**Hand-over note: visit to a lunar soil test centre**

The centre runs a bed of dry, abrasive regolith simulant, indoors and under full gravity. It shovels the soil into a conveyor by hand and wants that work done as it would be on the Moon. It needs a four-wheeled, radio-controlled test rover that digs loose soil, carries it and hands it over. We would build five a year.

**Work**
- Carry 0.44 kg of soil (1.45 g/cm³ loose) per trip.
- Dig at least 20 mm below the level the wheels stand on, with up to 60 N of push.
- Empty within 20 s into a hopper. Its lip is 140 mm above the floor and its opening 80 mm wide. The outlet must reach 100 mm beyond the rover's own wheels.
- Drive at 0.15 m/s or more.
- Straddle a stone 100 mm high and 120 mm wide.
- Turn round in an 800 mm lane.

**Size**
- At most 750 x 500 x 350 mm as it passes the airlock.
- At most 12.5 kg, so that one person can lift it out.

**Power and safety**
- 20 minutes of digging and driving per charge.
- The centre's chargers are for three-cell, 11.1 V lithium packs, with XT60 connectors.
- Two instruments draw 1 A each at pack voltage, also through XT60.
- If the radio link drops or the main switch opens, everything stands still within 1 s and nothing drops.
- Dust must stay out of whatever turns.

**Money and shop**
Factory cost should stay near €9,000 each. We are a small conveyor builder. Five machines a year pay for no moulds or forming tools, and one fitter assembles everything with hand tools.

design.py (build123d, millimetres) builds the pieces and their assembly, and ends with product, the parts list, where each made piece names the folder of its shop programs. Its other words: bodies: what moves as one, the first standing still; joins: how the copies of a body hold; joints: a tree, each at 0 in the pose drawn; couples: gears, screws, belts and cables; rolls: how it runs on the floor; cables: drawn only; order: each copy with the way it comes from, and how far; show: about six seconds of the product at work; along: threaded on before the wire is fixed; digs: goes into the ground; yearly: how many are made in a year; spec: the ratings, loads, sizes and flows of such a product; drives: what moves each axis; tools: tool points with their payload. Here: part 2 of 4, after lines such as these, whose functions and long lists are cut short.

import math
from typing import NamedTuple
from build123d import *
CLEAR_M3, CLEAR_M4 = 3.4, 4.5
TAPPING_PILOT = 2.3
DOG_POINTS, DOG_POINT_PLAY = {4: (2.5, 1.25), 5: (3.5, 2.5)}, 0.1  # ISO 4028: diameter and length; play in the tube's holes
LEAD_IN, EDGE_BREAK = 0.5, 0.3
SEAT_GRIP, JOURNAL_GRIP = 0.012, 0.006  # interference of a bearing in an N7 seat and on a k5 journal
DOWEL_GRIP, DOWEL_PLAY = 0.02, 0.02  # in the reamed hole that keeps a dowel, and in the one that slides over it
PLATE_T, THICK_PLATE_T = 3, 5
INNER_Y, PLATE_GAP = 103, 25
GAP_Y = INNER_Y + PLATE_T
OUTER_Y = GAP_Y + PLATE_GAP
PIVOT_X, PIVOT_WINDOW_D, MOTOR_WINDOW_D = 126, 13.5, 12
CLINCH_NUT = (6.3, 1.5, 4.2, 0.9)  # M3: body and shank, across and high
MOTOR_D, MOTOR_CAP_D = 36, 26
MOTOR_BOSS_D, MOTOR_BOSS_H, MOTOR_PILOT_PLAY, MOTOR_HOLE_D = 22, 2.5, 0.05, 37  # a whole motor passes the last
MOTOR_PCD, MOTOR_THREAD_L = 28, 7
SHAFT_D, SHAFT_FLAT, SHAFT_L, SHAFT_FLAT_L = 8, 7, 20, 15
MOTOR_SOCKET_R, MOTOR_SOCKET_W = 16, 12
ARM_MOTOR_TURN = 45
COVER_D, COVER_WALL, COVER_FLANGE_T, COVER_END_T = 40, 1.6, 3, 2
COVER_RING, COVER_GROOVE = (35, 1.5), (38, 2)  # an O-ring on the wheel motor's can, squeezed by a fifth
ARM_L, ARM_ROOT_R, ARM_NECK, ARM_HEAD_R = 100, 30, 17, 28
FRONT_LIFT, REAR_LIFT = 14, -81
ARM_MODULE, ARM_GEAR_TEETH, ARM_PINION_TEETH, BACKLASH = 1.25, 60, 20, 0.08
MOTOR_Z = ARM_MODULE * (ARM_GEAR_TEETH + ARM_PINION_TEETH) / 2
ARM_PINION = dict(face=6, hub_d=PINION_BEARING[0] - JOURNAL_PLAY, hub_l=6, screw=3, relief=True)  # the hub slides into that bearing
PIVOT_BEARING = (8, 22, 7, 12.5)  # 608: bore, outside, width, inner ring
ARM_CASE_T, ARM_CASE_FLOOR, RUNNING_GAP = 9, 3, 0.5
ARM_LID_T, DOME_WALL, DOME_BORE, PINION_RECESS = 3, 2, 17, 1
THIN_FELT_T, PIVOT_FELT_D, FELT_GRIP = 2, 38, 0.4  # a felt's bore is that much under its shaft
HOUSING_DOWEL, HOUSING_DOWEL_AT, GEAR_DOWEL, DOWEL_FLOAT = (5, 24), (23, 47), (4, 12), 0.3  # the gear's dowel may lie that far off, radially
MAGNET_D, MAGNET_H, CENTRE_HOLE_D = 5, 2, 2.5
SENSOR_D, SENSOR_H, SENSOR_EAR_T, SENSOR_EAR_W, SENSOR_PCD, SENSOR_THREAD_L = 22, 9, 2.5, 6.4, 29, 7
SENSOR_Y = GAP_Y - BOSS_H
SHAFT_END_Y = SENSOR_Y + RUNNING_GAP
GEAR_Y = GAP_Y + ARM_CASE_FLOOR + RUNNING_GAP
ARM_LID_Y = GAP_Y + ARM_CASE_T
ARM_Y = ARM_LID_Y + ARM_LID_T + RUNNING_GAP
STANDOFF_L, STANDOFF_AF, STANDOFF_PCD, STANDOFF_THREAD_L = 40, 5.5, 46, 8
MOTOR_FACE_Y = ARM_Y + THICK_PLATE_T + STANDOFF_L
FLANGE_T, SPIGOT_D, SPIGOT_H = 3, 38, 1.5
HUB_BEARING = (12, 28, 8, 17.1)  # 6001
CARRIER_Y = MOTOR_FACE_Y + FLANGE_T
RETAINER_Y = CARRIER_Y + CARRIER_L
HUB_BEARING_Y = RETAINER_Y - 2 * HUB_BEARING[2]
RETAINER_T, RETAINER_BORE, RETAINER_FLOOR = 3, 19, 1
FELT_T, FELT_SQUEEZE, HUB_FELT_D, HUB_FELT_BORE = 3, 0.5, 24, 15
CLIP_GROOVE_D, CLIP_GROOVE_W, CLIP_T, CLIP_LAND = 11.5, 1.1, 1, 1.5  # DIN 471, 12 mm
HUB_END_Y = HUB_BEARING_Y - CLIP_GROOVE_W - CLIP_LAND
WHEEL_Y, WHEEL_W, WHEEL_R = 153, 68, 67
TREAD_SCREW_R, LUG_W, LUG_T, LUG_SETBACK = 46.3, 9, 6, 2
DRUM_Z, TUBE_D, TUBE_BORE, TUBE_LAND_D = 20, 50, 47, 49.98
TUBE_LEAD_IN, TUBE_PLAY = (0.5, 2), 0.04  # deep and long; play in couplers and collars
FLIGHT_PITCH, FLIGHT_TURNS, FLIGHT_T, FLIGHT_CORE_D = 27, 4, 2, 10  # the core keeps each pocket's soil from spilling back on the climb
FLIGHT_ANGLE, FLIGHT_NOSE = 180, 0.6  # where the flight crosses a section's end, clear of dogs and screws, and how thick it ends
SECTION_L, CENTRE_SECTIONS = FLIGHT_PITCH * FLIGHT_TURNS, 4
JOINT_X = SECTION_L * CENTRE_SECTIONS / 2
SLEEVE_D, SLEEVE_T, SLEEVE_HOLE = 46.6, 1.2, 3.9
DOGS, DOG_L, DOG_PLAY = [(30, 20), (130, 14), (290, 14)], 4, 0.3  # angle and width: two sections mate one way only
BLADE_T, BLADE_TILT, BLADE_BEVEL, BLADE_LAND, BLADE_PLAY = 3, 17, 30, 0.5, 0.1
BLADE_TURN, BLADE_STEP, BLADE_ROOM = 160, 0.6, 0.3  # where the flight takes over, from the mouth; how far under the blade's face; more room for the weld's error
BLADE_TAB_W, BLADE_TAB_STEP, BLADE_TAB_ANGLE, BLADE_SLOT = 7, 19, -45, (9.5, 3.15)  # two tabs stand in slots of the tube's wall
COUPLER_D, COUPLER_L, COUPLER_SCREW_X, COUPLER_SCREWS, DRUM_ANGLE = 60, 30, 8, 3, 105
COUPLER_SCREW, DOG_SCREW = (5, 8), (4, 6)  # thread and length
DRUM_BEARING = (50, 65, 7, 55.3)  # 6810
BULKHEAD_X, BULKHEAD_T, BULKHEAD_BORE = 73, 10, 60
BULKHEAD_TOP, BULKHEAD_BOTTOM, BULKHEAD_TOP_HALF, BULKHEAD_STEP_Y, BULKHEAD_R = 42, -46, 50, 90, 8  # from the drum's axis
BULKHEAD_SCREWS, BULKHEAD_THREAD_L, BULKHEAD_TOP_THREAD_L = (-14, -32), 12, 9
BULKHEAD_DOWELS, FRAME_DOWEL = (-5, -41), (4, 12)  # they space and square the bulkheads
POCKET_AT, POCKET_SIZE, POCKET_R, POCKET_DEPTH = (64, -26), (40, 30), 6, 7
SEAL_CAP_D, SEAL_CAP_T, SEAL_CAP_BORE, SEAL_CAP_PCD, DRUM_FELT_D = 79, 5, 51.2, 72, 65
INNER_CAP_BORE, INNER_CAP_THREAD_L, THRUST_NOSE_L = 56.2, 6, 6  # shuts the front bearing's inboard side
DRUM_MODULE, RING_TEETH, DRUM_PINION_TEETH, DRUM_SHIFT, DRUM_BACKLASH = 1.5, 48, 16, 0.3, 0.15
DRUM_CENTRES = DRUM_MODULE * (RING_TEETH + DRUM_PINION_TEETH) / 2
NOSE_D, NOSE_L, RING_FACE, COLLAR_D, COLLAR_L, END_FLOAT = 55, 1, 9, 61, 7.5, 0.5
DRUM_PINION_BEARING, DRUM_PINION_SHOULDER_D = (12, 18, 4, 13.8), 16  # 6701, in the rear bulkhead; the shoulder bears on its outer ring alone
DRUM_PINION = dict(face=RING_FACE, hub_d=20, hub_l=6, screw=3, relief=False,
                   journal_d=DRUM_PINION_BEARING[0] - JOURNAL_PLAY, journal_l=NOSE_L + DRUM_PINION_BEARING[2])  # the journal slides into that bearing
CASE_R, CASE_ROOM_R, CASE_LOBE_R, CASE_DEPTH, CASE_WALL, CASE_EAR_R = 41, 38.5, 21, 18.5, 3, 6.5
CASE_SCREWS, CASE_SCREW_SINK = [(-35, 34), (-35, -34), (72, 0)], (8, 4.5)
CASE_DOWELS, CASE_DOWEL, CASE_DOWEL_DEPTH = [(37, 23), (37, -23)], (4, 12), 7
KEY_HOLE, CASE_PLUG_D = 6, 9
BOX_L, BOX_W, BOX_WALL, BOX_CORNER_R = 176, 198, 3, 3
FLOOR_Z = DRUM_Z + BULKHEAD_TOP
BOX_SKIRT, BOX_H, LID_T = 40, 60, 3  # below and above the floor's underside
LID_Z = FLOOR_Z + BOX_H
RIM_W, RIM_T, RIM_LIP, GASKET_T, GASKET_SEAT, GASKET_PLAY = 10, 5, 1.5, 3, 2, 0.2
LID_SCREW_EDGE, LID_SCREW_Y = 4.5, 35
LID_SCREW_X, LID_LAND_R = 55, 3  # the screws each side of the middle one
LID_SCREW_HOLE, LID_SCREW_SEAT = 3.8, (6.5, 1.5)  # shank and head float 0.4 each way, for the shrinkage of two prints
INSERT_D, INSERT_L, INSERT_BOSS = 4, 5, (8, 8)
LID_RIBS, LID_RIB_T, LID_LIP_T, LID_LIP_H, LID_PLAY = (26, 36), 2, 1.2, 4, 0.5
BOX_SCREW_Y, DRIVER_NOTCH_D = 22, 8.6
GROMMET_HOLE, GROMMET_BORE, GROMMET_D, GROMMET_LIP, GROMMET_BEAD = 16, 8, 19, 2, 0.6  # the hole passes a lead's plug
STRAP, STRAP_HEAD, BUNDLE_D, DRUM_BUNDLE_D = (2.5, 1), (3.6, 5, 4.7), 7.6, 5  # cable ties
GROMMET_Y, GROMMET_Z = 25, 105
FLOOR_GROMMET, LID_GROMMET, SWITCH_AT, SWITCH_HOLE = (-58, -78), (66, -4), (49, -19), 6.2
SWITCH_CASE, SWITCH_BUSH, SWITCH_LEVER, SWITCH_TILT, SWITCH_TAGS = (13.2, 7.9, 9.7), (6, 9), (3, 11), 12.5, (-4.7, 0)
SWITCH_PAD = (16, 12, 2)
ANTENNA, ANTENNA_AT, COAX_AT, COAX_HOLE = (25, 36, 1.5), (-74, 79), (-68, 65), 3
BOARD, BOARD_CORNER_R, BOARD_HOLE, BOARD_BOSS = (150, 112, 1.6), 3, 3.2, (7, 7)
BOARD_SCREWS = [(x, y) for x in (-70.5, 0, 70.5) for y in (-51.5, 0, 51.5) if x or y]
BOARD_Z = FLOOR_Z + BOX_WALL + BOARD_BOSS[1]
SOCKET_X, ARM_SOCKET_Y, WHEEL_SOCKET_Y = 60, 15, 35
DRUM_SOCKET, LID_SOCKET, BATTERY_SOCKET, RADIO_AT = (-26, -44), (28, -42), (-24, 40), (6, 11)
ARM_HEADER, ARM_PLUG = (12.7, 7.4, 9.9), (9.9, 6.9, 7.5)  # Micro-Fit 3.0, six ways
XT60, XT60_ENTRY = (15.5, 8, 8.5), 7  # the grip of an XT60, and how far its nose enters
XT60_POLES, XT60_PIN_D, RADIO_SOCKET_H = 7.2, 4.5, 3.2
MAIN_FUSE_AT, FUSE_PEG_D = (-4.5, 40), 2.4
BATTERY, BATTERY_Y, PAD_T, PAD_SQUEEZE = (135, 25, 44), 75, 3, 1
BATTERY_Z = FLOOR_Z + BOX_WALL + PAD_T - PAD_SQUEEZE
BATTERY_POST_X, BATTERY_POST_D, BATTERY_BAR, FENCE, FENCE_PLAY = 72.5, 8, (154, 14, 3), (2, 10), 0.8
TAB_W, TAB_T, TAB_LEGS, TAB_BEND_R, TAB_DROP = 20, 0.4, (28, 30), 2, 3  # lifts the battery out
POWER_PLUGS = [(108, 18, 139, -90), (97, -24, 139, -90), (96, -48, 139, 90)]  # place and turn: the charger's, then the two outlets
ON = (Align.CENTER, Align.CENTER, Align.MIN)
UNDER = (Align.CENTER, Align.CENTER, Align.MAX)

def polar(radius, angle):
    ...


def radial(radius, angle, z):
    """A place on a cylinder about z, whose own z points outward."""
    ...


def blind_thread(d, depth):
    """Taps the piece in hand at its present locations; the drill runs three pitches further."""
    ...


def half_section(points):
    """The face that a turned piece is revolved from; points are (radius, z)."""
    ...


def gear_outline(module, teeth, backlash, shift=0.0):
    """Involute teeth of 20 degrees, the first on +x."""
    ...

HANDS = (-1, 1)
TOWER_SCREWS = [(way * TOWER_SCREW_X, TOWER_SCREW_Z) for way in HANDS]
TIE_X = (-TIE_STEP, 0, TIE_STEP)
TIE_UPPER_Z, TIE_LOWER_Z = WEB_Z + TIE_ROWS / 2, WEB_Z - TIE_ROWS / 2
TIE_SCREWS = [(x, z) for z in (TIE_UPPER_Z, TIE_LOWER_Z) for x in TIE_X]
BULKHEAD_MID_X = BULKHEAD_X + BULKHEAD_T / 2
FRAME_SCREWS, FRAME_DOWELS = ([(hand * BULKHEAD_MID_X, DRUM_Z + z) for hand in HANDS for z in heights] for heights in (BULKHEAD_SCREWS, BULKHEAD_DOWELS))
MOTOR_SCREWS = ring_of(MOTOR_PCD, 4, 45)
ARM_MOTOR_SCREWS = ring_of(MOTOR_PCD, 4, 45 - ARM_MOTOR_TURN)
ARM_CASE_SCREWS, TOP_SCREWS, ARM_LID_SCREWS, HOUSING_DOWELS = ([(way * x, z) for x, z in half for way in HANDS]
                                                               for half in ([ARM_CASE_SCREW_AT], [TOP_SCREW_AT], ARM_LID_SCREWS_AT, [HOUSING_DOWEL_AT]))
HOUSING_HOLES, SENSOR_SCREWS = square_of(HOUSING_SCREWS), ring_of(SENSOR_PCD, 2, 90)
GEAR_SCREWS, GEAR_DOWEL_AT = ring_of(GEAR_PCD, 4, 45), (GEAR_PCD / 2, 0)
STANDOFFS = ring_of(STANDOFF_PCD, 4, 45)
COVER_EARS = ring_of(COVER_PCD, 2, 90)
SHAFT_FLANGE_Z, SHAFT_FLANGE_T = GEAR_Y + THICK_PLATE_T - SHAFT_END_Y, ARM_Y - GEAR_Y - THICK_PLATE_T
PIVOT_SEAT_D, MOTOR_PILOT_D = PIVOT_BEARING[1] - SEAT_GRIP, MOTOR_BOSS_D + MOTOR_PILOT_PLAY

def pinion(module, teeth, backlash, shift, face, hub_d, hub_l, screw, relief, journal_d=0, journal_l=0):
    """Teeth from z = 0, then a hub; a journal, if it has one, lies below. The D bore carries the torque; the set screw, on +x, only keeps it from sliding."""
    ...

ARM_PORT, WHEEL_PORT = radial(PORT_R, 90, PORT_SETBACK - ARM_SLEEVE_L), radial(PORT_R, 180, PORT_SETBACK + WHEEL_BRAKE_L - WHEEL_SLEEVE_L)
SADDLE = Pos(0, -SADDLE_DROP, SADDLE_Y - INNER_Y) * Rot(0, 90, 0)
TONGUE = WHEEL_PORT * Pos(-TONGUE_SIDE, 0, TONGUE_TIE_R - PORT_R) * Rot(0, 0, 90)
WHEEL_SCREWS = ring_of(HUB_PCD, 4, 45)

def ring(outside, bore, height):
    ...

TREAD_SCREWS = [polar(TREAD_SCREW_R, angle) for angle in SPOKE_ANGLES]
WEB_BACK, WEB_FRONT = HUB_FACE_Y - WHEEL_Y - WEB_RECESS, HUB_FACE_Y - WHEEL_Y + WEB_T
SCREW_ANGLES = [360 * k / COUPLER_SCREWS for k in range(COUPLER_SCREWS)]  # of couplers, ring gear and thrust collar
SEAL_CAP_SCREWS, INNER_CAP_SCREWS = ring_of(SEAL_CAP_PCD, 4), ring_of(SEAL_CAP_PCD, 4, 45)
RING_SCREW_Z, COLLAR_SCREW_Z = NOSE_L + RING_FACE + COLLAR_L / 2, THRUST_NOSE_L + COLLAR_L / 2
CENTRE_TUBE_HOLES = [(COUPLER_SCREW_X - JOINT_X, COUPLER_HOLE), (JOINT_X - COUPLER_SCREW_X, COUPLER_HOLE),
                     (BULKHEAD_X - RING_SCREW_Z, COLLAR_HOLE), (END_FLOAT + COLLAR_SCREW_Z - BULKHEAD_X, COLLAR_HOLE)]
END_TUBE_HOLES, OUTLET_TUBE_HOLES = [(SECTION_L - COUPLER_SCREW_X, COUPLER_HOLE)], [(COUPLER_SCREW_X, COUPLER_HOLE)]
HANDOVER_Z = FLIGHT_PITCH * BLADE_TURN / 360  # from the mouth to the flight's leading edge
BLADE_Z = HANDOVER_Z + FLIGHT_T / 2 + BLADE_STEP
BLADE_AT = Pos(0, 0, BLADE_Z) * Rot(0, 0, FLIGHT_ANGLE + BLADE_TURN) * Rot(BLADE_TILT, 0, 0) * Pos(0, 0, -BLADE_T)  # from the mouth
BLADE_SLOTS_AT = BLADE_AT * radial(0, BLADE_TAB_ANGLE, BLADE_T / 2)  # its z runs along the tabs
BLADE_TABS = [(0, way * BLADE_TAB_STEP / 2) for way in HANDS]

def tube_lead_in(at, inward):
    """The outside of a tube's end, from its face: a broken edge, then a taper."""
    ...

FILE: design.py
def tube(start, end, holes):
    """holes gives the place and the diameter of each row of three."""
    with BuildPart() as shell:
        revolve(half_section([(TUBE_BORE / 2, start), *tube_lead_in(start, 1), *tube_lead_in(end, -1)[::-1], (TUBE_BORE / 2, end)]), Axis.Z)
        chamfer(shell.edges().filter_by(GeomType.CIRCLE).group_by(SortBy.RADIUS)[0], EDGE_BREAK)
        for z, diameter in holes:
            with Locations(*[radial(0, angle, z) for angle in SCREW_ANGLES]):
                Cylinder(diameter / 2, TUBE_D, align=ON, mode=Mode.SUBTRACT)
    return shell.part


def make_centre_tube():
    return tube(-JOINT_X, JOINT_X, CENTRE_TUBE_HOLES)


def make_end_tube():
    """The digging end; its mouth is z = 0. Its slots set the blade's depth, tilt and angle to the coupler's holes."""
    with BuildPart() as shell:
        add(tube(0, SECTION_L, END_TUBE_HOLES))
        with BuildSketch(Plane(BLADE_SLOTS_AT)):
            with Locations(*BLADE_TABS):
                SlotOverall(*BLADE_SLOT, rotation=90)
        extrude(amount=TUBE_D, mode=Mode.SUBTRACT)
    return shell.part


def make_outlet_tube():
    return tube(0, SECTION_L, OUTLET_TUBE_HOLES)


def flight_section(dogs, row=None):
    """A liner with a smooth bore: a right-handed flight between sleeve and core. Its notches take the dogs of the section before.
    Only a section under a coupler has a row of holes, which the points of the screws fill."""
    length, root, lap = SECTION_L - DOG_PLAY, FLIGHT_CORE_D / 2 - 1, FLIGHT_T / 2 - FLIGHT_NOSE
    with BuildPart() as section:
        with BuildPart(mode=Mode.PRIVATE) as one_turn:
            with BuildLine() as helix:
                Helix(FLIGHT_PITCH, FLIGHT_PITCH, SLEEVE_D / 3)
            with BuildSketch(Plane.XZ):
                with Locations((root, 0)):
                    Rectangle((SLEEVE_D - SLEEVE_T) / 2 - root, FLIGHT_T, align=(Align.MIN, Align.CENTER))
            sweep(path=helix.line, is_frenet=True)
        with BuildPart(mode=Mode.PRIVATE) as screw:
            with Locations(*[Pos(0, 0, k * FLIGHT_PITCH) * Rot(0, 0, FLIGHT_ANGLE) for k in range(-1, FLIGHT_TURNS + 1)]):
                add(one_turn.part)
            Cylinder(TUBE_D, length, align=ON, mode=Mode.INTERSECT)
            with Locations(Rot(0, 0, FLIGHT_ANGLE - lap * 360 / FLIGHT_PITCH),
                           Pos(0, 0, length) * Rot(0, 0, FLIGHT_ANGLE + (lap - DOG_PLAY) * 360 / FLIGHT_PITCH) * Rot(180, 0, 0)):
                Box(TUBE_D, TUBE_D, FLIGHT_T, align=(Align.MIN, Align.MAX, Align.MIN), mode=Mode.SUBTRACT)  # blunts the ends, which lap the next section's
        add(ring(SLEEVE_D, SLEEVE_D - 2 * SLEEVE_T, length + DOG_L))
        chamfer(section.edges().filter_by(GeomType.CIRCLE).group_by(SortBy.RADIUS)[-1], EDGE_BREAK)
        with BuildSketch(Plane.XY.offset(length)):
            Circle(TUBE_D)
            for angle, width in dogs:
                with PolarLocations(SLEEVE_D / 2, 1, angle):
                    Rectangle(10, width, mode=Mode.SUBTRACT)
        extrude(amount=DOG_L, mode=Mode.SUBTRACT)
        for angle, width in DOGS:
            with PolarLocations(SLEEVE_D / 2, 1, angle):
                Box(10, width + 2 * DOG_PLAY, DOG_L, align=ON, mode=Mode.SUBTRACT)
        if row:
            with Locations(*[radial(0, angle, row) for angle in SCREW_ANGLES]):
                Cylinder(SLEEVE_HOLE / 2, TUBE_D, align=ON, mode=Mode.SUBTRACT)
        add(screw.part)
        Cylinder(FLIGHT_CORE_D / 2, length, align=ON)
    return section.part


def make_flight():
    return flight_section(DOGS)


def make_front_flight():
    return flight_section(DOGS, COUPLER_SCREW_X)


def make_rear_flight():
    return flight_section(DOGS, SECTION_L - COUPLER_SCREW_X)


def make_outlet_flight():
    return flight_section([], COUPLER_SCREW_X)


def make_intake_flight():
    """It begins behind the blade, which shields its leading edge and stands clear of it: the coupler's screws alone key it."""
    with BuildPart() as section:
        add(flight_section(DOGS, SECTION_L - COUPLER_SCREW_X))
        Cylinder(TUBE_D, 2 * HANDOVER_Z - FLIGHT_T, mode=Mode.SUBTRACT)
        with Locations(Rot(0, 0, FLIGHT_ANGLE + BLADE_TURN) * Pos(-2 * BLADE_ROOM, BLADE_ROOM, 0)):
            Box(TUBE_D, TUBE_D, BLADE_Z + BLADE_ROOM, align=(Align.MIN, Align.MAX, Align.MIN), mode=Mode.SUBTRACT)
    return section.part


def blade_quarter(diameter):
    """A quarter of a circle of the tube, as it is on the blade's slope; the cutting edge lies along y."""
    reach, stretch = diameter / 2 - BLADE_PLAY, 1 / math.cos(math.radians(BLADE_TILT))
    heel = BLADE_T * math.tan(math.radians(BLADE_TILT)) + BLADE_PLAY
    rim = [(x, y * stretch) for x, y in (polar(reach, angle) for angle in (-math.degrees(math.asin(heel / stretch / reach)), -45, -90))]
    with BuildSketch() as outline:
        with BuildLine():
            ThreePointArc(rim)
            Polyline(rim[-1], (0, -heel), rim[0])
        make_face()
    return outline.sketch


def blade_outline():
    """Its rim lies in the tube's bore, and its tabs end under the tube's outside."""
    with BuildSketch() as outline:
        with Locations(Location((0, 0), BLADE_TAB_ANGLE)), Locations(*BLADE_TABS):
            Rectangle(TUBE_D, BLADE_TAB_W, align=(Align.MIN, Align.CENTER))
        add(blade_quarter(TUBE_LAND_D), mode=Mode.INTERSECT)
        add(blade_quarter(TUBE_BORE))
    return outline.sketch


def make_intake_blade():
    """The first quarter turn of the flight, in steel: it cuts the soil and takes the stones."""
    with BuildPart() as blade:
        extrude(blade_outline(), BLADE_T, dir=(0, 0, 1))
        with BuildSketch(Plane.XZ):
            Polygon((0, BLADE_LAND), ((BLADE_T - BLADE_LAND) / math.tan(math.radians(BLADE_BEVEL)), BLADE_T), (0, BLADE_T), align=None)
        extrude(amount=TUBE_D, both=True, mode=Mode.SUBTRACT)
    return blade.part


def coupler_profiles():
    """Outside and bore, from one end to the other."""
    outer, bore, end = COUPLER_D / 2, (TUBE_LAND_D + TUBE_PLAY) / 2, COUPLER_L / 2
    return ([(outer - LEAD_IN, -end), (outer, LEAD_IN - end), (outer, end - LEAD_IN), (outer - LEAD_IN, end)],
            [(bore + LEAD_IN, -end), (bore, LEAD_IN - end), (bore, end - LEAD_IN), (bore + LEAD_IN, end)])


def make_coupler():
    """Its close bore carries the end tube's bending; the screws' points carry torque and thrust."""
    outside, bore = coupler_profiles()
    with BuildPart() as coupler:
        revolve(half_section(outside + bore[::-1]), Axis.Z)
        with Locations(*[radial(0, angle, way * COUPLER_SCREW_X) for angle in SCREW_ANGLES for way in HANDS]):
            Cylinder(COUPLER_SCREW[0] / 2, COUPLER_D, align=ON, mode=Mode.SUBTRACT)
    return coupler.part


def collar_profiles(nose_l, face):
    """Outside and bore of a collar on the tube, from the nose that bears on a bearing's inner ring; face is the width of the ring gear's blank."""
    nose, hub, bore, length = NOSE_D / 2, COLLAR_D / 2, (TUBE_LAND_D + TUBE_PLAY) / 2, nose_l + face + COLLAR_L
    tip = DRUM_MODULE * (RING_TEETH / 2 + 1 - DRUM_SHIFT)
    blank = [(tip, nose_l), (tip, nose_l + face), (hub, nose_l + face)] if face else [(hub, nose_l)]
    return ([(nose - EDGE_BREAK, 0), (nose, EDGE_BREAK), (nose, nose_l), *blank, (hub, length - LEAD_IN), (hub - LEAD_IN, length)],
            [(bore + LEAD_IN, 0), (bore, LEAD_IN), (bore, length - LEAD_IN), (bore + LEAD_IN, length)])


def collar(nose_l, face):
    outside, bore = collar_profiles(nose_l, face)
    with BuildPart() as piece:
        revolve(half_section([p for p in outside if p[0] <= COLLAR_D / 2] + bore[::-1]), Axis.Z)
        if face:
            with BuildSketch(Plane.XY.offset(nose_l)):
                add(gear_outline(DRUM_MODULE, RING_TEETH, DRUM_BACKLASH, -DRUM_SHIFT))
                Circle(NOSE_D / 2 - 1, mode=Mode.SUBTRACT)
            extrude(amount=face, dir=(0, 0, 1))
        with Locations(*[radial(0, angle, nose_l + face + COLLAR_L / 2) for angle in SCREW_ANGLES]):
            Cylinder(DOG_SCREW[0] / 2, COLLAR_D / 2, align=ON, mode=Mode.SUBTRACT)
    return piece.part


def make_ring_gear():
    """Hard anodised; it runs in the gear case's grease."""
    return collar(NOSE_L, RING_FACE)


def make_thrust_collar():
    """Its long nose runs in the inner cap's felt."""
    return collar(THRUST_NOSE_L, 0)


def make_drum_pinion():
    """Its journal runs in a bearing in the bulkhead, so that the teeth do not overhang the motor's shaft."""
    return pinion(DRUM_MODULE, DRUM_PINION_TEETH, DRUM_BACKLASH, DRUM_SHIFT, **DRUM_PINION)


BULKHEAD_POCKETS = [(way * POCKET_AT[0], POCKET_AT[1]) for way in HANDS]
BULKHEAD_END_HOLES, BULKHEAD_DOWEL_HOLES = ([Pos(way * INNER_Y, y, -BULKHEAD_T / 2) * Rot(0, way * 90, 0) for way in HANDS for y in heights]
                                            for heights in (BULKHEAD_SCREWS, BULKHEAD_DOWELS))
FRAME_DOWEL_DEPTH = FRAME_DOWEL[1] - PLATE_T
DRUM_PINION_SEAT_D, DRUM_PINION_ROOM_DEPTH = DRUM_PINION_BEARING[1] - SEAT_GRIP, DRUM_PINION_BEARING[2] + RUNNING_GAP
BULKHEAD_TOP_HOLES = [Pos(way * BOX_SCREW_Y, BULKHEAD_TOP, -BULKHEAD_T / 2) * Rot(-90, 0, 0) for way in HANDS]


def bulkhead_outline():
    half = [(INNER_Y, BULKHEAD_BOTTOM), (INNER_Y, 0), (BULKHEAD_STEP_Y, 0), (BULKHEAD_TOP_HALF, BULKHEAD_TOP)]
    with BuildSketch() as outline:
        Polygon(*half, *[(-x, y) for x, y in half[::-1]], align=None)
        fillet(outline.vertices().filter_by_position(Axis.X, -BULKHEAD_STEP_Y, BULKHEAD_STEP_Y), BULKHEAD_R)
    return outline.sketch


def make_bulkhead():
    """Its inner face is z = 0; the drum's axis is z. The gear case's dowels bring the motor into line with the blind seat of the pinion's bearing."""
    with BuildPart() as bulkhead:
        extrude(bulkhead_outline(), -BULKHEAD_T)
        CounterBoreHole(BULKHEAD_BORE / 2, (DRUM_BEARING[1] - SEAT_GRIP) / 2, DRUM_BEARING[2])
        CounterSinkHole(BULKHEAD_BORE / 2, DRUM_BEARING[1] / 2 + LEAD_IN, counter_sink_angle=90, depth=LEAD_IN)
        with Locations((DRUM_CENTRES, 0)):
            CounterBoreHole(DRUM_PINION_SHOULDER_D / 2, DRUM_PINION_SEAT_D / 2, DRUM_PINION_BEARING[2], DRUM_PINION_ROOM_DEPTH)
            Cone(DRUM_PINION_SEAT_D / 2, DRUM_PINION_SEAT_D / 2 + LEAD_IN, LEAD_IN, align=UNDER, mode=Mode.SUBTRACT)
        with BuildSketch(Plane.XY.offset(-BULKHEAD_T)):
            with Locations(*BULKHEAD_POCKETS):
                RectangleRounded(*POCKET_SIZE, POCKET_R)
        extrude(amount=POCKET_DEPTH, mode=Mode.SUBTRACT)
        with Locations(*SEAL_CAP_SCREWS):
            Hole(1.5)
        with Locations(*CASE_SCREWS):
            Hole(2)
        with Locations(*CASE_DOWELS):
            Hole((CASE_DOWEL[0] + DOWEL_PLAY) / 2)
        with Locations(*INNER_CAP_SCREWS):
            blind_thread(3, INNER_CAP_THREAD_L)
        with Locations(*BULKHEAD_END_HOLES):
            blind_thread(4, BULKHEAD_THREAD_L)
        with Locations(*BULKHEAD_DOWEL_HOLES):
            Hole((FRAME_DOWEL[0] - DOWEL_GRIP) / 2, FRAME_DOWEL_DEPTH + 1)
        with Locations(*BULKHEAD_TOP_HOLES):
            blind_thread(4, BULKHEAD_TOP_THREAD_L)
    return bulkhead.part


def make_seal_cap():
    with BuildPart() as cap:
        Cylinder(SEAL_CAP_D / 2, SEAL_CAP_T, align=ON)
        Hole(SEAL_CAP_BORE / 2)
        chamfer(cap.edges().group_by(Axis.Z)[-1], LEAD_IN)
        Hole(DRUM_FELT_D / 2, FELT_T - FELT_SQUEEZE)
        with Locations(*SEAL_CAP_SCREWS):
            Hole(CLEAR_M3 / 2)
    return cap.part


def make_inner_cap():
    """z = 0 lies on the front bulkhead's inner face; the felt lies on the far side, clear of the bearing."""
    with BuildPart() as cap:
        Cylinder(SEAL_CAP_D / 2, SEAL_CAP_T, align=ON)
        chamfer(cap.edges().group_by(Axis.Z)[-1], LEAD_IN)
        with Locations((0, 0, SEAL_CAP_T)):
            CounterBoreHole(INNER_CAP_BORE / 2, DRUM_FELT_D / 2, THIN_FELT_T)
        with Locations(*INNER_CAP_SCREWS):
            Hole(CLEAR_M3 / 2)
    return cap.part


def make_collar_felt():
    return ring(DRUM_FELT_D, NOSE_D - FELT_GRIP, THIN_FELT_T)


def make_drum_felt():
    return ring(DRUM_FELT_D, TUBE_D - FELT_GRIP, FELT_T)


def make_case_felt():
    """It lies in the case's wall, clear of the ring gear's face."""
    return ring(DRUM_FELT_D, TUBE_D - FELT_GRIP, THIN_FELT_T)


DRUM_PINION_ANGLE = -2.5 * 360 / DRUM_PINION_TEETH  # a gap faces the ring gear, and the set screw the key hole in the underside
DRUM_PINION_Z = NOSE_L
DRUM_SET_SCREW_Z = DRUM_PINION_Z + DRUM_PINION["face"] + DRUM_PINION["hub_l"] / 2


def gear_case_outline():
    with BuildSketch() as outline:
        Circle(CASE_R)
        with Locations((DRUM_CENTRES, 0)):
            Circle(CASE_LOBE_R)
        with Locations(*CASE_SCREWS):
            Circle(CASE_EAR_R)
        make_hull(outline.edges())
    return outline.sketch


def make_gear_case():
    """Its open side is z = 0. It leads the motor's heat into the bulkhead and the side plates, and is packed a third full with lithium grease, NLGI 2."""
    with BuildPart() as case:
        extrude(gear_case_outline(), CASE_DEPTH + CASE_WALL, dir=(0, 0, 1))
        Hole(CASE_ROOM_R, CASE_DEPTH)
        Hole(DRUM_FELT_D / 2, CASE_DEPTH + THIN_FELT_T)
        Hole(SEAL_CAP_BORE / 2)
        with Locations((DRUM_CENTRES, 0)):
            Hole(CASE_LOBE_R - CASE_WALL, CASE_DEPTH)
            Hole(MOTOR_PILOT_D / 2)
            with Locations(*MOTOR_SCREWS):
                Hole(CLEAR_M3 / 2)
            with Locations(radial(0, DRUM_PINION_ANGLE, DRUM_SET_SCREW_Z)):
                Cylinder(KEY_HOLE / 2, CASE_R, align=ON, mode=Mode.SUBTRACT)  # for the key of the pinion's set screw
        with Locations(*[(x, y, CASE_DEPTH + CASE_WALL) for x, y in CASE_SCREWS]):
            CounterBoreHole(CLEAR_M4 / 2, CASE_SCREW_SINK[0] / 2, CASE_SCREW_SINK[1])
        with Locations(*CASE_DOWELS):
            Hole((CASE_DOWEL[0] - DOWEL_GRIP) / 2, CASE_DOWEL_DEPTH + 1)
    return case.part


# ---------------------------------------------------------------- electronics box: z = 0 is the floor's underside

END_SCREWS = [(a * (BOX_L / 2 - LID_SCREW_EDGE), b * LID_SCREW_Y) for a in HANDS for b in HANDS]
SIDE_SCREWS = [(a * LID_SCREW_X, b * (BOX_W / 2 - LID_SCREW_EDGE)) for a in (-1, 0, 1) for b in HANDS]
LID_SCREWS = END_SCREWS + SIDE_SCREWS
BOX_SCREWS = [(a * BULKHEAD_MID_X, b * BOX_SCREW_Y) for a in HANDS for b in HANDS]
WALL_GROMMETS = [Pos(a * (BOX_L / 2 - BOX_WALL), b * GROMMET_Y, GROMMET_Z - FLOOR_Z) * Rot(0, -a * 90, 0) for a in HANDS for b in HANDS]
BATTERY_POSTS = [(a * BATTERY_POST_X, BATTERY_Y) for a in HANDS]
BATTERY_TOP_Z = BATTERY_Z + BATTERY[2]


def gasket_seat(play=0.0):
    """It passes inside the lid's screws, which bear on solid lands."""
    with BuildSketch() as seat:
        RectangleRounded(BOX_L - 2 * (RIM_LIP + play), BOX_W - 2 * (RIM_LIP + play), BOX_CORNER_R)
        for x, y in LID_SCREWS:
            outward = (math.copysign(RIM_W, x), 0) if (x, y) in END_SCREWS else (0, math.copysign(RIM_W, y))
            SlotCenterPoint((x + outward[0], y + outward[1]), (x, y), 2 * (LID_LAND_R + play), mode=Mode.SUBTRACT)
    return seat.sketch


def make_box():
    with BuildPart() as box:
        with BuildSketch(Plane.XY.offset(-BOX_SKIRT)):
            RectangleRounded(BOX_L, BOX_W, BOX_CORNER_R)
        extrude(amount=BOX_SKIRT + BOX_H)
        for inset, low, high in ((BOX_WALL, -BOX_SKIRT, 0), (BOX_WALL, BOX_WALL, BOX_H - RIM_T), (RIM_W, BOX_WALL, BOX_H)):  # skirt, room, opening
            with BuildSketch(Plane.XY.offset(low)):
                RectangleRounded(BOX_L - 2 * inset, BOX_W - 2 * inset, BOX_CORNER_R)
            extrude(amount=high - low, mode=Mode.SUBTRACT)
        with Locations(*[(x, y, BOX_H) for x, y in LID_SCREWS]):
            Cylinder(INSERT_BOSS[0] / 2, INSERT_BOSS[1], align=UNDER)
            Hole(INSERT_D / 2, INSERT_BOSS[1] - 1.5)
        with BuildSketch(Plane.XY.offset(BOX_H)):
            add(gasket_seat())
        extrude(amount=-GASKET_SEAT, mode=Mode.SUBTRACT)
        with BuildSketch(Plane.YZ):  # arches over the seal caps
            with Locations((0, DRUM_Z - FLOOR_Z)):
                Circle(SEAL_CAP_D / 2 + 0.7)
        extrude(amount=BOX_L, both=True, mode=Mode.SUBTRACT)
        with Locations(*[(x, y, BOARD_Z - FLOOR_Z) for x, y in BOARD_SCREWS]):
            Cylinder(BOARD_BOSS[0] / 2, BOARD_BOSS[1], align=UNDER)
            Hole(TAPPING_PILOT / 2, BOARD_BOSS[1] + BOX_WALL / 2)
        with BuildSketch(Plane.XY.offset(BOX_WALL)):  # the battery's cradle
            with Locations((0, BATTERY_Y)):
                Rectangle(BATTERY[0] + 2 * (FENCE_PLAY + FENCE[0]), BATTERY[1] + 2 * (FENCE_PLAY + FENCE[0]))
                Rectangle(BATTERY[0] + 2 * FENCE_PLAY, BATTERY[1] + 2 * FENCE_PLAY, mode=Mode.SUBTRACT)
        extrude(amount=FENCE[1])
        with Locations(*[(x, y, BATTERY_TOP_Z - FLOOR_Z) for x, y in BATTERY_POSTS]):
            Cylinder(BATTERY_POST_D / 2, BATTERY_TOP_Z - FLOOR_Z - BOX_WALL, align=UNDER)
            Hole(TAPPING_PILOT / 2, 12)
        with Locations(*[(x, y, BOX_H) for x, y in BOX_SCREWS]):
            CounterBoreHole(CLEAR_M4 / 2, DRIVER_NOTCH_D / 2, RIM_T)
        with Locations(*WALL_GROMMETS, Pos(*FLOOR_GROMMET, BOX_WALL)):
            Hole(GROMMET_HOLE / 2, BOX_WALL)
    return box.part


def make_lid_gasket():
    with BuildPart() as gasket:
        with BuildSketch():
            add(gasket_seat(GASKET_PLAY))
            RectangleRounded(BOX_L - 2 * RIM_W, BOX_W - 2 * RIM_W, BOX_CORNER_R, mode=Mode.SUBTRACT)
            with Locations(*BOX_SCREWS):
                Circle(DRIVER_NOTCH_D / 2, mode=Mode.SUBTRACT)
        extrude(amount=GASKET_T)
    return gasket.part

def make_lid():
    lip_l, lip_w = (side - 2 * (RIM_W + LID_PLAY) for side in (BOX_L, BOX_W))
    with BuildPart() as lid:
        with BuildSketch():
            RectangleRounded(BOX_L, BOX_W, BOX_CORNER_R)
        extrude(amount=LID_T)
        chamfer(lid.edges().group_by(Axis.Z)[-1], LEAD_IN)
        with BuildSketch():  # a lip that finds the opening
            RectangleRounded(lip_l, lip_w, BOX_CORNER_R)
            RectangleRounded(lip_l - 2 * LID_LIP_T, lip_w - 2 * LID_LIP_T, BOX_CORNER_R - LID_LIP_T, mode=Mode.SUBTRACT)
            with GridLocations(2 * LID_RIBS[0], 0, 2, 1):
                Rectangle(LID_RIB_T, lip_w)
            with GridLocations(0, 2 * LID_RIBS[1], 1, 2):
                Rectangle(lip_l, LID_RIB_T)
        extrude(amount=-LID_LIP_H)
        with Locations(SWITCH_AT):
            Box(*SWITCH_PAD, align=UNDER)
        with Locations(*[(x, y, LID_T) for x, y in LID_SCREWS]):
            CounterBoreHole(LID_SCREW_HOLE / 2, LID_SCREW_SEAT[0] / 2, LID_SCREW_SEAT[1])
        for at, diameter in ((LID_GROMMET, GROMMET_HOLE), (SWITCH_AT, SWITCH_HOLE), (COAX_AT, COAX_HOLE)):
            with Locations(at):
                Hole(diameter / 2)
    return lid.part


def make_battery_pad():
    with BuildPart() as pad:
        with BuildSketch():
            RectangleRounded(BATTERY[0], BATTERY[1], 2)
        extrude(amount=PAD_T)
    return pad.part


def make_battery_bar():
    with BuildPart() as bar:
        with BuildSketch():
            RectangleRounded(BATTERY_BAR[0], BATTERY_BAR[1], 4)
        extrude(amount=BATTERY_BAR[2])
        with Locations((0, 0, BATTERY_BAR[2])):
            Box(BATTERY[0], 4, 3, align=ON)  # rib
        with Locations(*[(x, 0) for x, _ in BATTERY_POSTS]):
            Hole(CLEAR_M3 / 2)
    return bar.part


def make_control_board():
    with BuildPart() as board:
        with BuildSketch():
            RectangleRounded(BOARD[0], BOARD[1], BOARD_CORNER_R)
            with Locations(*BOARD_SCREWS):
                Circle(BOARD_HOLE / 2, mode=Mode.SUBTRACT)
            with Locations(BATTERY_SOCKET), GridLocations(XT60_POLES, 0, 2, 1):
                Circle(XT60_PIN_D / 2, mode=Mode.SUBTRACT)
            with Locations(MAIN_FUSE_AT):
                Circle(FUSE_PEG_D / 2, mode=Mode.SUBTRACT)
        extrude(amount=BOARD[2])
    return board.part


# ---------------------------------------------------------------- bought parts

def make_gear_motor(gearbox, can, cap, socket_angle=0):
    """Its face is z = 0; the socket for its lead opens at an angle from +x."""
    with BuildPart() as motor:
        Cylinder(MOTOR_D / 2, gearbox, align=UNDER)
        chamfer(motor.edges().filter_by(GeomType.CIRCLE), 0.4)
        Cylinder(MOTOR_D / 2 - 0.2, gearbox + can, align=UNDER)
        with Locations(Pos(0, 0, -gearbox - can) * Rot(0, 0, socket_angle)):
            Cylinder(MOTOR_CAP_D / 2, cap, align=UNDER)
            Box(MOTOR_SOCKET_R, MOTOR_SOCKET_W, cap, align=(Align.MIN, Align.CENTER, Align.MAX))
        Cylinder(MOTOR_BOSS_D / 2, MOTOR_BOSS_H, align=ON)
        Hole(SHAFT_D / 2 + 0.05, MOTOR_THREAD_L)
        with Locations(*MOTOR_SCREWS):
            Hole(1.5, MOTOR_THREAD_L)
    return motor.part


def make_motor_shaft():
    with BuildPart() as shaft:
        with Locations((0, 0, SHAFT_L)):
            Cylinder(SHAFT_D / 2 - 0.01, SHAFT_L + MOTOR_THREAD_L, align=UNDER)
        chamfer(shaft.edges().group_by(Axis.Z)[-1], 0.4)
        with Locations((SHAFT_FLAT, 0, SHAFT_L)):
            Box(SHAFT_D, SHAFT_D, SHAFT_FLAT_L, align=UNDER, mode=Mode.SUBTRACT)
    return shaft.part


def make_inner_ring(bore, outside, width, shoulder):
    return ring(shoulder, bore, width)


def make_outer_ring(bore, outside, width, shoulder):
    """With its balls and seals."""
    with BuildPart() as outer:
        Cylinder(outside / 2, width, align=ON)
        chamfer(outer.edges().filter_by(GeomType.CIRCLE), 0.3)
        Hole(shoulder / 2 + 0.05)
    return outer.part


HEADS = {"ISO7380": {3: (5.7, 1.65, 2), 4: (7.6, 2.2, 2.5)}, "ISO4762": {4: (7, 4, 3)}, "ISO10642": {3: (6.72, 0, 2)}, "ISO4026": {3: (3, 0, 1.5)},
         "ISO4028": {4: (4, 0, 2), 5: (5, 0, 2.5)}}


def make_screw(standard, d, length):
    """A socket screw; its shank points to -z."""
    across, high, key = HEADS[standard][d]
    with BuildPart() as screw:
        with BuildSketch(Plane.XZ):
            with BuildLine():
                shank = [(0, high), (0, -length), (0.38 * d, -length), (d / 2, 0.12 * d - length)]
                if standard == "ISO7380":
                    Polyline((0.4 * d, high), *shank, (d / 2, 0), (across / 2, 0), (across / 2, 0.15 * high))
                    RadiusArc((across / 2, 0.15 * high), (0.4 * d, high), -0.55 * across)
                elif standard == "ISO4762":
                    Polyline(*shank, (d / 2, 0), (across / 2, 0), (across / 2, 0.9 * high), (0.45 * across, high), close=True)
                elif standard == "ISO10642":
                    Polyline(*shank, (d / 2, (d - across) / 2), (across / 2, 0), close=True)
                elif standard == "ISO4028":
                    point, shoulder = DOG_POINTS[d][0] / 2, DOG_POINTS[d][1] - length
                    Polyline(*shank[:2], (point, -length), (point, shoulder), (0.38 * d, shoulder), (d / 2, shoulder + 0.12 * d), (d / 2, 0), close=True)
                else:
                    Polyline(*shank, (d / 2, 0), close=True)
            make_face()
        revolve(axis=Axis.Z)
        with BuildSketch(Plane.XY.offset(high)):
            RegularPolygon(key / 2, 6, major_radius=False)
        extrude(amount=-0.6 * key, mode=Mode.SUBTRACT)
    return screw.part


def make_tapping_screw(length):
    with BuildPart() as screw:
        revolve(half_section([(0, 2.4), (0, -length), (0.3, -length), (1.45, 2.3 - length), (1.45, 0), (2.75, 0), (2.75, 1.4), (1.8, 2.4)]), Axis.Z)
        with Locations(Pos(0, 0, 2.4), Pos(0, 0, 2.4) * Rot(0, 0, 90)):
            Box(3, 0.7, 1.3, align=UNDER, mode=Mode.SUBTRACT)
    return screw.part


def make_nut(d, flats, height, collar_h=0.0):
    with BuildPart() as nut:
        with BuildSketch():
            RegularPolygon(flats / 2, 6, major_radius=False)
        extrude(amount=height)
        Cylinder(flats / 2 - 0.3, height + collar_h, align=ON)
        Hole(d / 2)
    return nut.part


def make_clinch_nut():
    """Its body stands on the sheet, z = 0."""
    body, high, shank, deep = CLINCH_NUT
    with BuildPart() as nut:
        Cylinder(body / 2, high, align=ON)
        Cylinder(shank / 2, deep, align=UNDER)
        Hole(1.5)
    return nut.part


def make_o_ring(bore, cord):
    with BuildPart() as seal:
        Torus((bore + cord) / 2, cord / 2)
    return seal.part


def make_dowel(d, length):
    with BuildPart() as dowel:
        Cylinder(d / 2, length, align=ON)
        chamfer(dowel.edges().filter_by(GeomType.CIRCLE), d / 10)
    return dowel.part


def make_standoff():
    with BuildPart() as standoff:
        Cylinder(0.59 * STANDOFF_AF, STANDOFF_L, align=ON)
        chamfer(standoff.edges().filter_by(GeomType.CIRCLE), 0.08 * STANDOFF_AF)
        with BuildSketch():
            RegularPolygon(STANDOFF_AF / 2, 6, major_radius=False, rotation=30)
        extrude(amount=STANDOFF_L, mode=Mode.INTERSECT)
        with Locations((0, 0, 0), (0, 0, STANDOFF_L)):
            Hole(1.5, STANDOFF_THREAD_L)
    return standoff.part


def make_circlip():
    inner = CLIP_GROOVE_D / 2
    with BuildPart() as clip:
        with BuildSketch():
            with Locations((0, 0.4)):
                Circle(inner + 1.4)
            with Locations((0, -inner - 0.6)):
                RectangleRounded(10, 3.6, 1.2)
            Circle(inner, mode=Mode.SUBTRACT)
            Rectangle(3.3, 2 * inner, align=(Align.CENTER, Align.MAX), mode=Mode.SUBTRACT)
            with Locations(*[(way * 3.3, -inner - 0.9) for way in HANDS]):
                Circle(0.85, mode=Mode.SUBTRACT)
        extrude(amount=CLIP_T)
    return clip.part


def make_magnet():
    with BuildPart() as magnet:
        Cylinder(MAGNET_D / 2, MAGNET_H, align=ON)
    return magnet.part


def make_insert():
    with BuildPart() as insert:
        Cylinder(INSERT_D / 2, INSERT_L, align=UNDER)
        Hole(1.5)
    return insert.part


def make_angle_sensor():
    """Potted; its face is z = 0, and its ears are screwed to the boss of the arm's case."""
    with BuildPart() as sensor:
        with BuildSketch():
            SlotCenterToCenter(SENSOR_PCD, SENSOR_EAR_W, rotation=90)
            with Locations(*SENSOR_SCREWS):
                Circle(CLEAR_M3 / 2, mode=Mode.SUBTRACT)
        extrude(amount=SENSOR_EAR_T)
        Cylinder(SENSOR_D / 2, SENSOR_H, align=ON)
        chamfer(sensor.edges().group_by(Axis.Z)[-1], 1)
    return sensor.part


def make_grommet(flange, hole, bore, wall):
    """Its flange lies on z = 0; a tapered bead snaps behind the wall. Without a bore it is a plug."""
    neck, nose = hole / 2, -wall - GROMMET_LIP
    with BuildPart() as grommet:
        revolve(half_section([(bore / 2, GROMMET_LIP), (flange / 2, GROMMET_LIP), (flange / 2, 0), (neck, 0), (neck, -wall), (neck + GROMMET_BEAD, -wall),
                              (neck - GROMMET_BEAD, nose), (bore / 2, nose)]), Axis.Z)
        fillet(grommet.edges().group_by(Axis.Z)[-1], 0.4 * GROMMET_LIP)
    return grommet.part


def make_cable_tie(bundle):
    """Drawn tight round a bundle, with its tail cut off."""
    with BuildPart() as tie:
        Cylinder(bundle / 2 + STRAP[1], STRAP[0], align=ON)
        with Locations((bundle / 2, 0, 0)):
            Box(*STRAP_HEAD, align=(Align.MIN, Align.CENTER, Align.MIN))
        Hole(bundle / 2)
    return tie.part


def make_block(length, width, height, edge):
    with BuildPart() as block:
        Box(length, width, height, align=ON)
        fillet(block.edges().filter_by(Axis.X), edge)
    return block.part


def make_pull_tab():
    """Stuck to a wall at y = 0; its free end lies over at z = 0."""
    with BuildPart() as tab:
        with BuildSketch(Plane.YZ):
            with BuildLine():
                FilletPolyline((0, -TAB_LEGS[0]), (0, 0), (-TAB_LEGS[1], 0), radius=TAB_BEND_R)
                offset(amount=TAB_T, side=Side.LEFT)
            make_face()
        extrude(amount=TAB_W / 2, both=True)
    return tab.part


def plug_nose(length, width):
    """The keyed section by which a plug enters its socket."""
    with BuildSketch() as nose:
        Rectangle(length, width)
        chamfer(nose.vertices().group_by(Axis.X)[-1], width / 4)
    return nose.sketch


def make_socket(size, plug, entry):
    with BuildPart() as socket:
        Box(*size, align=ON)
        with BuildSketch(Plane.XY.offset(size[2])):
            add(plug_nose(plug[0] - 1.5, plug[1] - 1.5))
        extrude(amount=-entry, mode=Mode.SUBTRACT)
    return socket.part


def make_plug(size, entry):
    """Its grip stands on z = 0, and its wires leave at the top."""
    with BuildPart() as plug:
        Box(*size, align=ON)
        chamfer(plug.edges().filter_by(Axis.Z), 0.6)
        extrude(plug_nose(size[0] - 1.6, size[1] - 1.6), entry - 0.2, dir=(0, 0, -1))
    return plug.part


def make_switch_body():
    with BuildPart() as body:
        Box(*SWITCH_CASE, align=UNDER)
        Cylinder(SWITCH_BUSH[0] / 2, SWITCH_BUSH[1], align=ON)
        with Locations((0, 0, SWITCH_BUSH[1])):
            Hole(2.2, 4.5)
        with Locations(*[(x, 0, -SWITCH_CASE[2]) for x in SWITCH_TAGS]):
            Box(0.8, 2, 4, align=UNDER)
    return body.part


def make_switch_lever():
    with BuildPart() as lever:
        Sphere(2.15)
        Cone(1, SWITCH_LEVER[0] / 2, SWITCH_LEVER[1], align=ON)
        with Locations((0, 0, SWITCH_LEVER[1])):
            Sphere(SWITCH_LEVER[0] / 2 + 0.05)
    return lever.part



FRONT_AXLE, REAR_AXLE = polar(ARM_L, FRONT_LIFT), polar(ARM_L, REAR_LIFT)
PITCH = math.degrees(math.atan2(FRONT_AXLE[1] - REAR_AXLE[1], 2 * PIVOT_X + FRONT_AXLE[0] + REAR_AXLE[0]))
CHASSIS = Pos(0, 0, WHEEL_R - (Rot(0, -PITCH, 0) * Pos(-PIVOT_X - FRONT_AXLE[0], 0, FRONT_AXLE[1])).position.Z) * Rot(0, -PITCH, 0)
FLIP = Rot(180, 0, 0)
SIDES = [CHASSIS * Rot(90, 0, 0), CHASSIS * Rot(0, 0, 180) * Rot(90, 0, 0)]  # left and right; z points outboard, y up
ENDS = [CHASSIS * Rot(0, 0, turn) * Pos(BULKHEAD_X, 0, DRUM_Z) * Rot(0, 0, -90) * Rot(90, 0, 0) for turn in (0, 180)]  # rear and front; z points inward
DRUM = CHASSIS * Pos(0, 0, DRUM_Z) * Rot(0, 90, 0) * Rot(0, 0, DRUM_ANGLE)  # z points to the outlet
DRUM_DRIVE = ENDS[0] * Pos(DRUM_CENTRES, 0, 0)
DRUM_MOTOR_AT = DRUM_DRIVE * Pos(0, 0, CASE_DEPTH + CASE_WALL) * FLIP
TRAY, LID, BOARD_TOP = (CHASSIS * Pos(0, 0, z) for z in (FLOOR_Z, LID_Z, BOARD_Z + BOARD[2]))


class Corner(NamedTuple):
    name: str
    side: int  # of SIDES
    hand: int  # the way that its arm points along its side's x
    lift: float
    wheel_angle: float  # grousers from the plumb line

    @property
    def signs(self):
        """Its quadrant of the chassis."""
        return (self.hand, -1) if self.side == 0 else (-self.hand, 1)

    @property
    def swing(self):
        return self.lift if self.hand > 0 else 180 - self.lift

    @property
    def pivot(self):
        return SIDES[self.side] * Pos(self.hand * PIVOT_X, 0, 0)

    @property
    def motor(self):
        return self.pivot * Pos(0, MOTOR_Z, 0)

    @property
    def pinion(self):
        """Turned so that its teeth fall into the gear's, with its set screw on top."""
        step = 360 / ARM_PINION_TEETH
        angle = 270 - step * (0.5 - (90 - self.swing) * ARM_GEAR_TEETH / 360)
        return self.motor * Rot(0, 0, 80 + (angle - 80) % step)

    @property
    def arm(self):
        return self.pivot * Rot(0, 0, self.swing)

    @property
    def axle(self):
        return self.arm * Pos(ARM_L, 0, 0)

    @property
    def wheel(self):
        return self.axle * Rot(0, 0, 90 - self.swing + PITCH * self.signs[1] + self.wheel_angle)


CORNERS = [Corner("front left", 0, -1, FRONT_LIFT, 0), Corner("rear left", 0, 1, REAR_LIFT, 9),
           Corner("front right", 1, 1, FRONT_LIFT, 8), Corner("rear right", 1, -1, REAR_LIFT, 0)]


def on(frames, z=0.0, points=((0, 0),), turn=Location()):
    """Places at height z over the points of each frame."""
    return [frame * Pos(x, y, z) * turn for frame in frames for x, y in points]


PIVOTS, MOTORS, PINIONS, ARMS, AXLES, WHEELS = ([getattr(c, part) for c in CORNERS] for part in ("pivot", "motor", "pinion", "arm", "axle", "wheel"))
PIVOT_SEATS = [pivot * Pos(0, 0, y - PIVOT_BEARING[2]) for pivot in PIVOTS for y in (GAP_Y, OUTER_Y)]
FLAT_R = SHAFT_FLAT - SHAFT_D / 2
ARM_SOCKETS, WHEEL_SOCKETS = ([(c.signs[0] * SOCKET_X, c.signs[1] * y, c.signs[0] * 90) for c in CORNERS] for y in (ARM_SOCKET_Y, WHEEL_SOCKET_Y))
XT60_SOCKET = (XT60[0], XT60[1], 2 * XT60_ENTRY + 1)
SWITCH = LID * Pos(*SWITCH_AT, -SWITCH_PAD[2])
SWITCH_PIVOT = SWITCH * Pos(0, 0, SWITCH_BUSH[1] - 2)
MOUTH, RING_GEAR, THRUST_COLLAR = DRUM * Pos(0, 0, -JOINT_X - SECTION_L), DRUM * Pos(0, 0, BULKHEAD_X) * FLIP, DRUM * Pos(0, 0, END_FLOAT - BULKHEAD_X)
BLADE, SECTIONS = MOUTH * BLADE_AT, [DRUM * Pos(0, 0, k * SECTION_L - JOINT_X) for k in range(CENTRE_SECTIONS)]
ARM_COVERS, WHEEL_COVERS = on(MOTORS, INNER_Y), on(AXLES, ARM_Y)
LID_PLUGS = [CHASSIS * Pos(x + XT60[2], y, z) * Rot(0, -90, 0) * Rot(0, 0, turn) for x, y, z, turn in POWER_PLUGS]
BATTERY_SOCKETS = [(*BATTERY_SOCKET, 180)]  # an XT60's chamfered side is minus, and stands over the board's ground pin
GROMMETS = [TRAY * Pos(*FLOOR_GROMMET, BOX_WALL), *[TRAY * at for at in WALL_GROMMETS], LID * Pos(*LID_GROMMET, 0) * FLIP]  # their flanges lie inside the box


def on_board(sockets, z=0.0):
    return [BOARD_TOP * Pos(x, y, z) * Rot(0, 0, turn) for x, y, turn in sockets]


def into_tube(screw, frames, z=0.0):
    """Dog-point screws, three to a frame, with their shoulders on the tube."""
    d, length = screw
    return [frame * radial(TUBE_LAND_D / 2 - DOG_POINTS[d][1] + length, angle, z) for frame in frames for angle in SCREW_ANGLES]


PLACES = {
    "Outer plate": on(SIDES, OUTER_Y),
    "Inner plate": on(SIDES, INNER_Y),
    "Tie bar": on(SIDES[:1], 0, [(x, TIE_LOWER_Z) for x in TIE_X]),
    "Tie spacer": on(SIDES, GAP_Y, TIE_SCREWS),
    "Tie screw": on(SIDES, OUTER_Y + PLATE_T, TIE_SCREWS),
    "Tie nut": on(SIDES, INNER_Y, [(x, TIE_UPPER_Z) for x in TIE_X], FLIP),
    "Tower spacer": on(PIVOTS, GAP_Y, TOWER_SCREWS),
    "Tower screw": on(PIVOTS, OUTER_Y + PLATE_T, TOWER_SCREWS),
    "Cover screw": on(PIVOTS, INNER_Y - COVER_FLANGE_T, TOWER_SCREWS, FLIP),
    "Frame screw": on(SIDES, GAP_Y, FRAME_SCREWS),
    "Frame dowel": on(SIDES, INNER_Y - FRAME_DOWEL_DEPTH, FRAME_DOWELS),
    "Clinch nut": on(PIVOTS, INNER_Y, TOP_SCREWS, FLIP),
    "Cover sleeve": on(PIVOTS, INNER_Y - COVER_FLANGE_T, TOWER_SCREWS),
    "Arm case": on(PIVOTS, GAP_Y),
    "Arm case screw": on(PIVOTS, INNER_Y, ARM_CASE_SCREWS, FLIP),
    "Arm case top screw": on(PIVOTS, ARM_LID_Y, TOP_SCREWS),
    "Arm case lid": on(PIVOTS, ARM_LID_Y),
    "Arm lid screw": on(PIVOTS, ARM_LID_Y + ARM_LID_T, ARM_LID_SCREWS),
    "Pivot felt": on(PIVOTS, ARM_LID_Y),
    "Housing dowel": on(PIVOTS, GAP_Y, HOUSING_DOWELS),
    "Pivot housing": on(PIVOTS, OUTER_Y, turn=Rot(0, 180, 0)),
    "Pivot bearing": PIVOT_SEATS,
    "Outer housing screw": on(PIVOTS, OUTER_Y + PLATE_T, HOUSING_HOLES),
    "Angle sensor": on(PIVOTS, SENSOR_Y, turn=FLIP),
    "Sensor screw": on(PIVOTS, SENSOR_Y - SENSOR_EAR_T, SENSOR_SCREWS, FLIP),
    "Arm motor": on(MOTORS, GAP_Y, turn=Rot(0, 0, ARM_MOTOR_TURN)),
    "Arm motor shaft": on(PINIONS, GAP_Y),
    "Arm motor screw": on(MOTORS, GAP_Y + ARM_CASE_FLOOR, ARM_MOTOR_SCREWS),
    "Arm motor cover": ARM_COVERS,
    "Arm motor grommet": [cover * ARM_PORT for cover in ARM_COVERS],
    "Frame tie": on([cover * SADDLE for cover in ARM_COVERS], -STRAP[0] / 2),
    "Arm pinion": on(PINIONS, GEAR_Y),
    "Pinion bearing": on(MOTORS, ARM_LID_Y + PINION_RECESS),
    "Arm set screw": [p * radial(FLAT_R + 4, 0, GEAR_Y + ARM_PINION["face"] + ARM_PINION["hub_l"] / 2) for p in PINIONS],
    "Pivot shaft": on(ARMS, SHAFT_END_Y),
    "Magnet": on(ARMS, SHAFT_END_Y),
    "Arm gear": [c.arm * (Pos(0, 0, GEAR_Y) if c.hand > 0 else Pos(0, 0, GEAR_Y + THICK_PLATE_T) * FLIP) for c in CORNERS],
    "Gear dowel": on(ARMS, ARM_Y - (SHAFT_FLANGE_T + GEAR_DOWEL[1]) / 2, [GEAR_DOWEL_AT]),
    "Arm": on(ARMS, ARM_Y),
    "Gear screw": on(ARMS, ARM_Y + THICK_PLATE_T, GEAR_SCREWS),
    "Standoff": on(AXLES, ARM_Y + THICK_PLATE_T, STANDOFFS),
    "Standoff screw": on(AXLES, ARM_Y, STANDOFFS, FLIP),
    "Wheel motor cover": WHEEL_COVERS,
    "Cover ring": on(WHEEL_COVERS, -COVER_GROOVE[1] / 2),
    "Wheel motor grommet": [cover * WHEEL_PORT for cover in WHEEL_COVERS],
    "Arm tie": on([cover * TONGUE for cover in WHEEL_COVERS], -STRAP[0] / 2),
    "Ear screw": on(AXLES, ARM_Y - COVER_FLANGE_T, COVER_EARS, FLIP),
    "Wheel motor": on(AXLES, MOTOR_FACE_Y, turn=Rot(0, 0, 180)),
    "Wheel motor shaft": on(WHEELS, MOTOR_FACE_Y),
    "Motor flange": on(AXLES, MOTOR_FACE_Y),
    "Wheel motor screw": on(AXLES, CARRIER_Y + SPIGOT_H, MOTOR_SCREWS),
    "Hub carrier": on(AXLES, CARRIER_Y),
    "Hub bearing": [axle * Pos(0, 0, HUB_BEARING_Y + k * HUB_BEARING[2]) for axle in AXLES for k in (0, 1)],
    "Bearing retainer": on(AXLES, RETAINER_Y),
    "Hub felt": on(AXLES, RETAINER_Y + RETAINER_FLOOR),
    "Carrier screw": on(AXLES, RETAINER_Y + RETAINER_T, STANDOFFS),
    "Hub": on(WHEELS, HUB_END_Y),
    "Circlip": on(WHEELS, HUB_BEARING_Y - CLIP_T),
    "Wheel centre": on(WHEELS, WHEEL_Y),
    "Tread": on(WHEELS, WHEEL_Y),
    "Tread screw": on(WHEELS, WHEEL_Y + LUG_SETBACK, TREAD_SCREWS, FLIP),
    "Clamp plate": on(WHEELS, WHEEL_Y + WEB_FRONT),
    "Wheel screw": on(WHEELS, WHEEL_Y + WEB_FRONT + PLATE_T, WHEEL_SCREWS),
    "Hub cap": on(WHEELS, WHEEL_Y + WEB_FRONT),
    "Bulkhead": on(ENDS),
    "Drum bearing": on(ENDS, -DRUM_BEARING[2]),
    "Drum felt": on(ENDS, -BULKHEAD_T, turn=FLIP),
    "Seal cap": on(ENDS, -BULKHEAD_T, turn=FLIP),
    "Seal cap screw": on(ENDS, -BULKHEAD_T - SEAL_CAP_T, SEAL_CAP_SCREWS, FLIP),
    "Inner cap": ENDS[1:],
    "Collar felt": on(ENDS[1:], SEAL_CAP_T - THIN_FELT_T),
    "Inner cap screw": on(ENDS[1:], SEAL_CAP_T, INNER_CAP_SCREWS),
    "Centre tube": [DRUM],
    "End tube": [MOUTH],
    "Outlet tube": [DRUM * Pos(0, 0, JOINT_X)],
    "Intake blade": [BLADE],
    "Intake flight": [MOUTH],
    "Front flight": SECTIONS[:1],
    "Flight": SECTIONS[1:-1],
    "Rear flight": SECTIONS[-1:],
    "Outlet flight": [DRUM * Pos(0, 0, JOINT_X)],
    "Coupler": [DRUM * Pos(0, 0, -JOINT_X) * FLIP, DRUM * Pos(0, 0, JOINT_X)],
    "Coupler screw": into_tube(COUPLER_SCREW, [DRUM * Pos(0, 0, end * JOINT_X + way * COUPLER_SCREW_X) for end in HANDS for way in HANDS]),
    "Ring gear": [RING_GEAR],
    "Thrust collar": [THRUST_COLLAR],
    "Dog screw": into_tube(DOG_SCREW, [RING_GEAR], RING_SCREW_Z) + into_tube(DOG_SCREW, [THRUST_COLLAR], COLLAR_SCREW_Z),
    "Gear case": ENDS[:1],
    "Case felt": on(ENDS[:1], CASE_DEPTH),
    "Case dowel": on(ENDS[:1], CASE_DOWEL_DEPTH - CASE_DOWEL[1], CASE_DOWELS),
    "Case screw": on(ENDS[:1], CASE_DEPTH + CASE_WALL - CASE_SCREW_SINK[1], CASE_SCREWS),
    "Drum motor": [DRUM_MOTOR_AT],
    "Drum motor shaft": [DRUM_MOTOR_AT * Rot(0, 0, -DRUM_PINION_ANGLE)],
    "Drum motor screw": on([DRUM_DRIVE], CASE_DEPTH, MOTOR_SCREWS, FLIP),
    "Drum pinion": on([DRUM_DRIVE], DRUM_PINION_Z, turn=Rot(0, 0, DRUM_PINION_ANGLE)),
    "Drum pinion bearing": on([DRUM_DRIVE], -DRUM_PINION_BEARING[2]),
    "Drum set screw": [DRUM_DRIVE * radial(FLAT_R + 6, DRUM_PINION_ANGLE, DRUM_SET_SCREW_Z)],
    "Case plug": [DRUM_DRIVE * radial(CASE_LOBE_R, DRUM_PINION_ANGLE, DRUM_SET_SCREW_Z)],
    "Box": [TRAY],
    "Box screw": on([TRAY], BOX_WALL, BOX_SCREWS),
    "Insert": on([LID], 0, LID_SCREWS),
    "Grommet": GROMMETS,
    "Cable tie": on(GROMMETS[1:], GROMMET_LIP, turn=Rot(0, 0, 180)),
    "Drum lead tie": on(GROMMETS[:1], GROMMET_LIP, turn=Rot(0, 0, 180)),
    "Control board": on([CHASSIS], BOARD_Z),
    "Board screw": on([BOARD_TOP], 0, BOARD_SCREWS),
    "Arm socket": on_board(ARM_SOCKETS),
    "Arm plug": on_board(ARM_SOCKETS, ARM_HEADER[2]),
    "Board socket": on_board(WHEEL_SOCKETS),
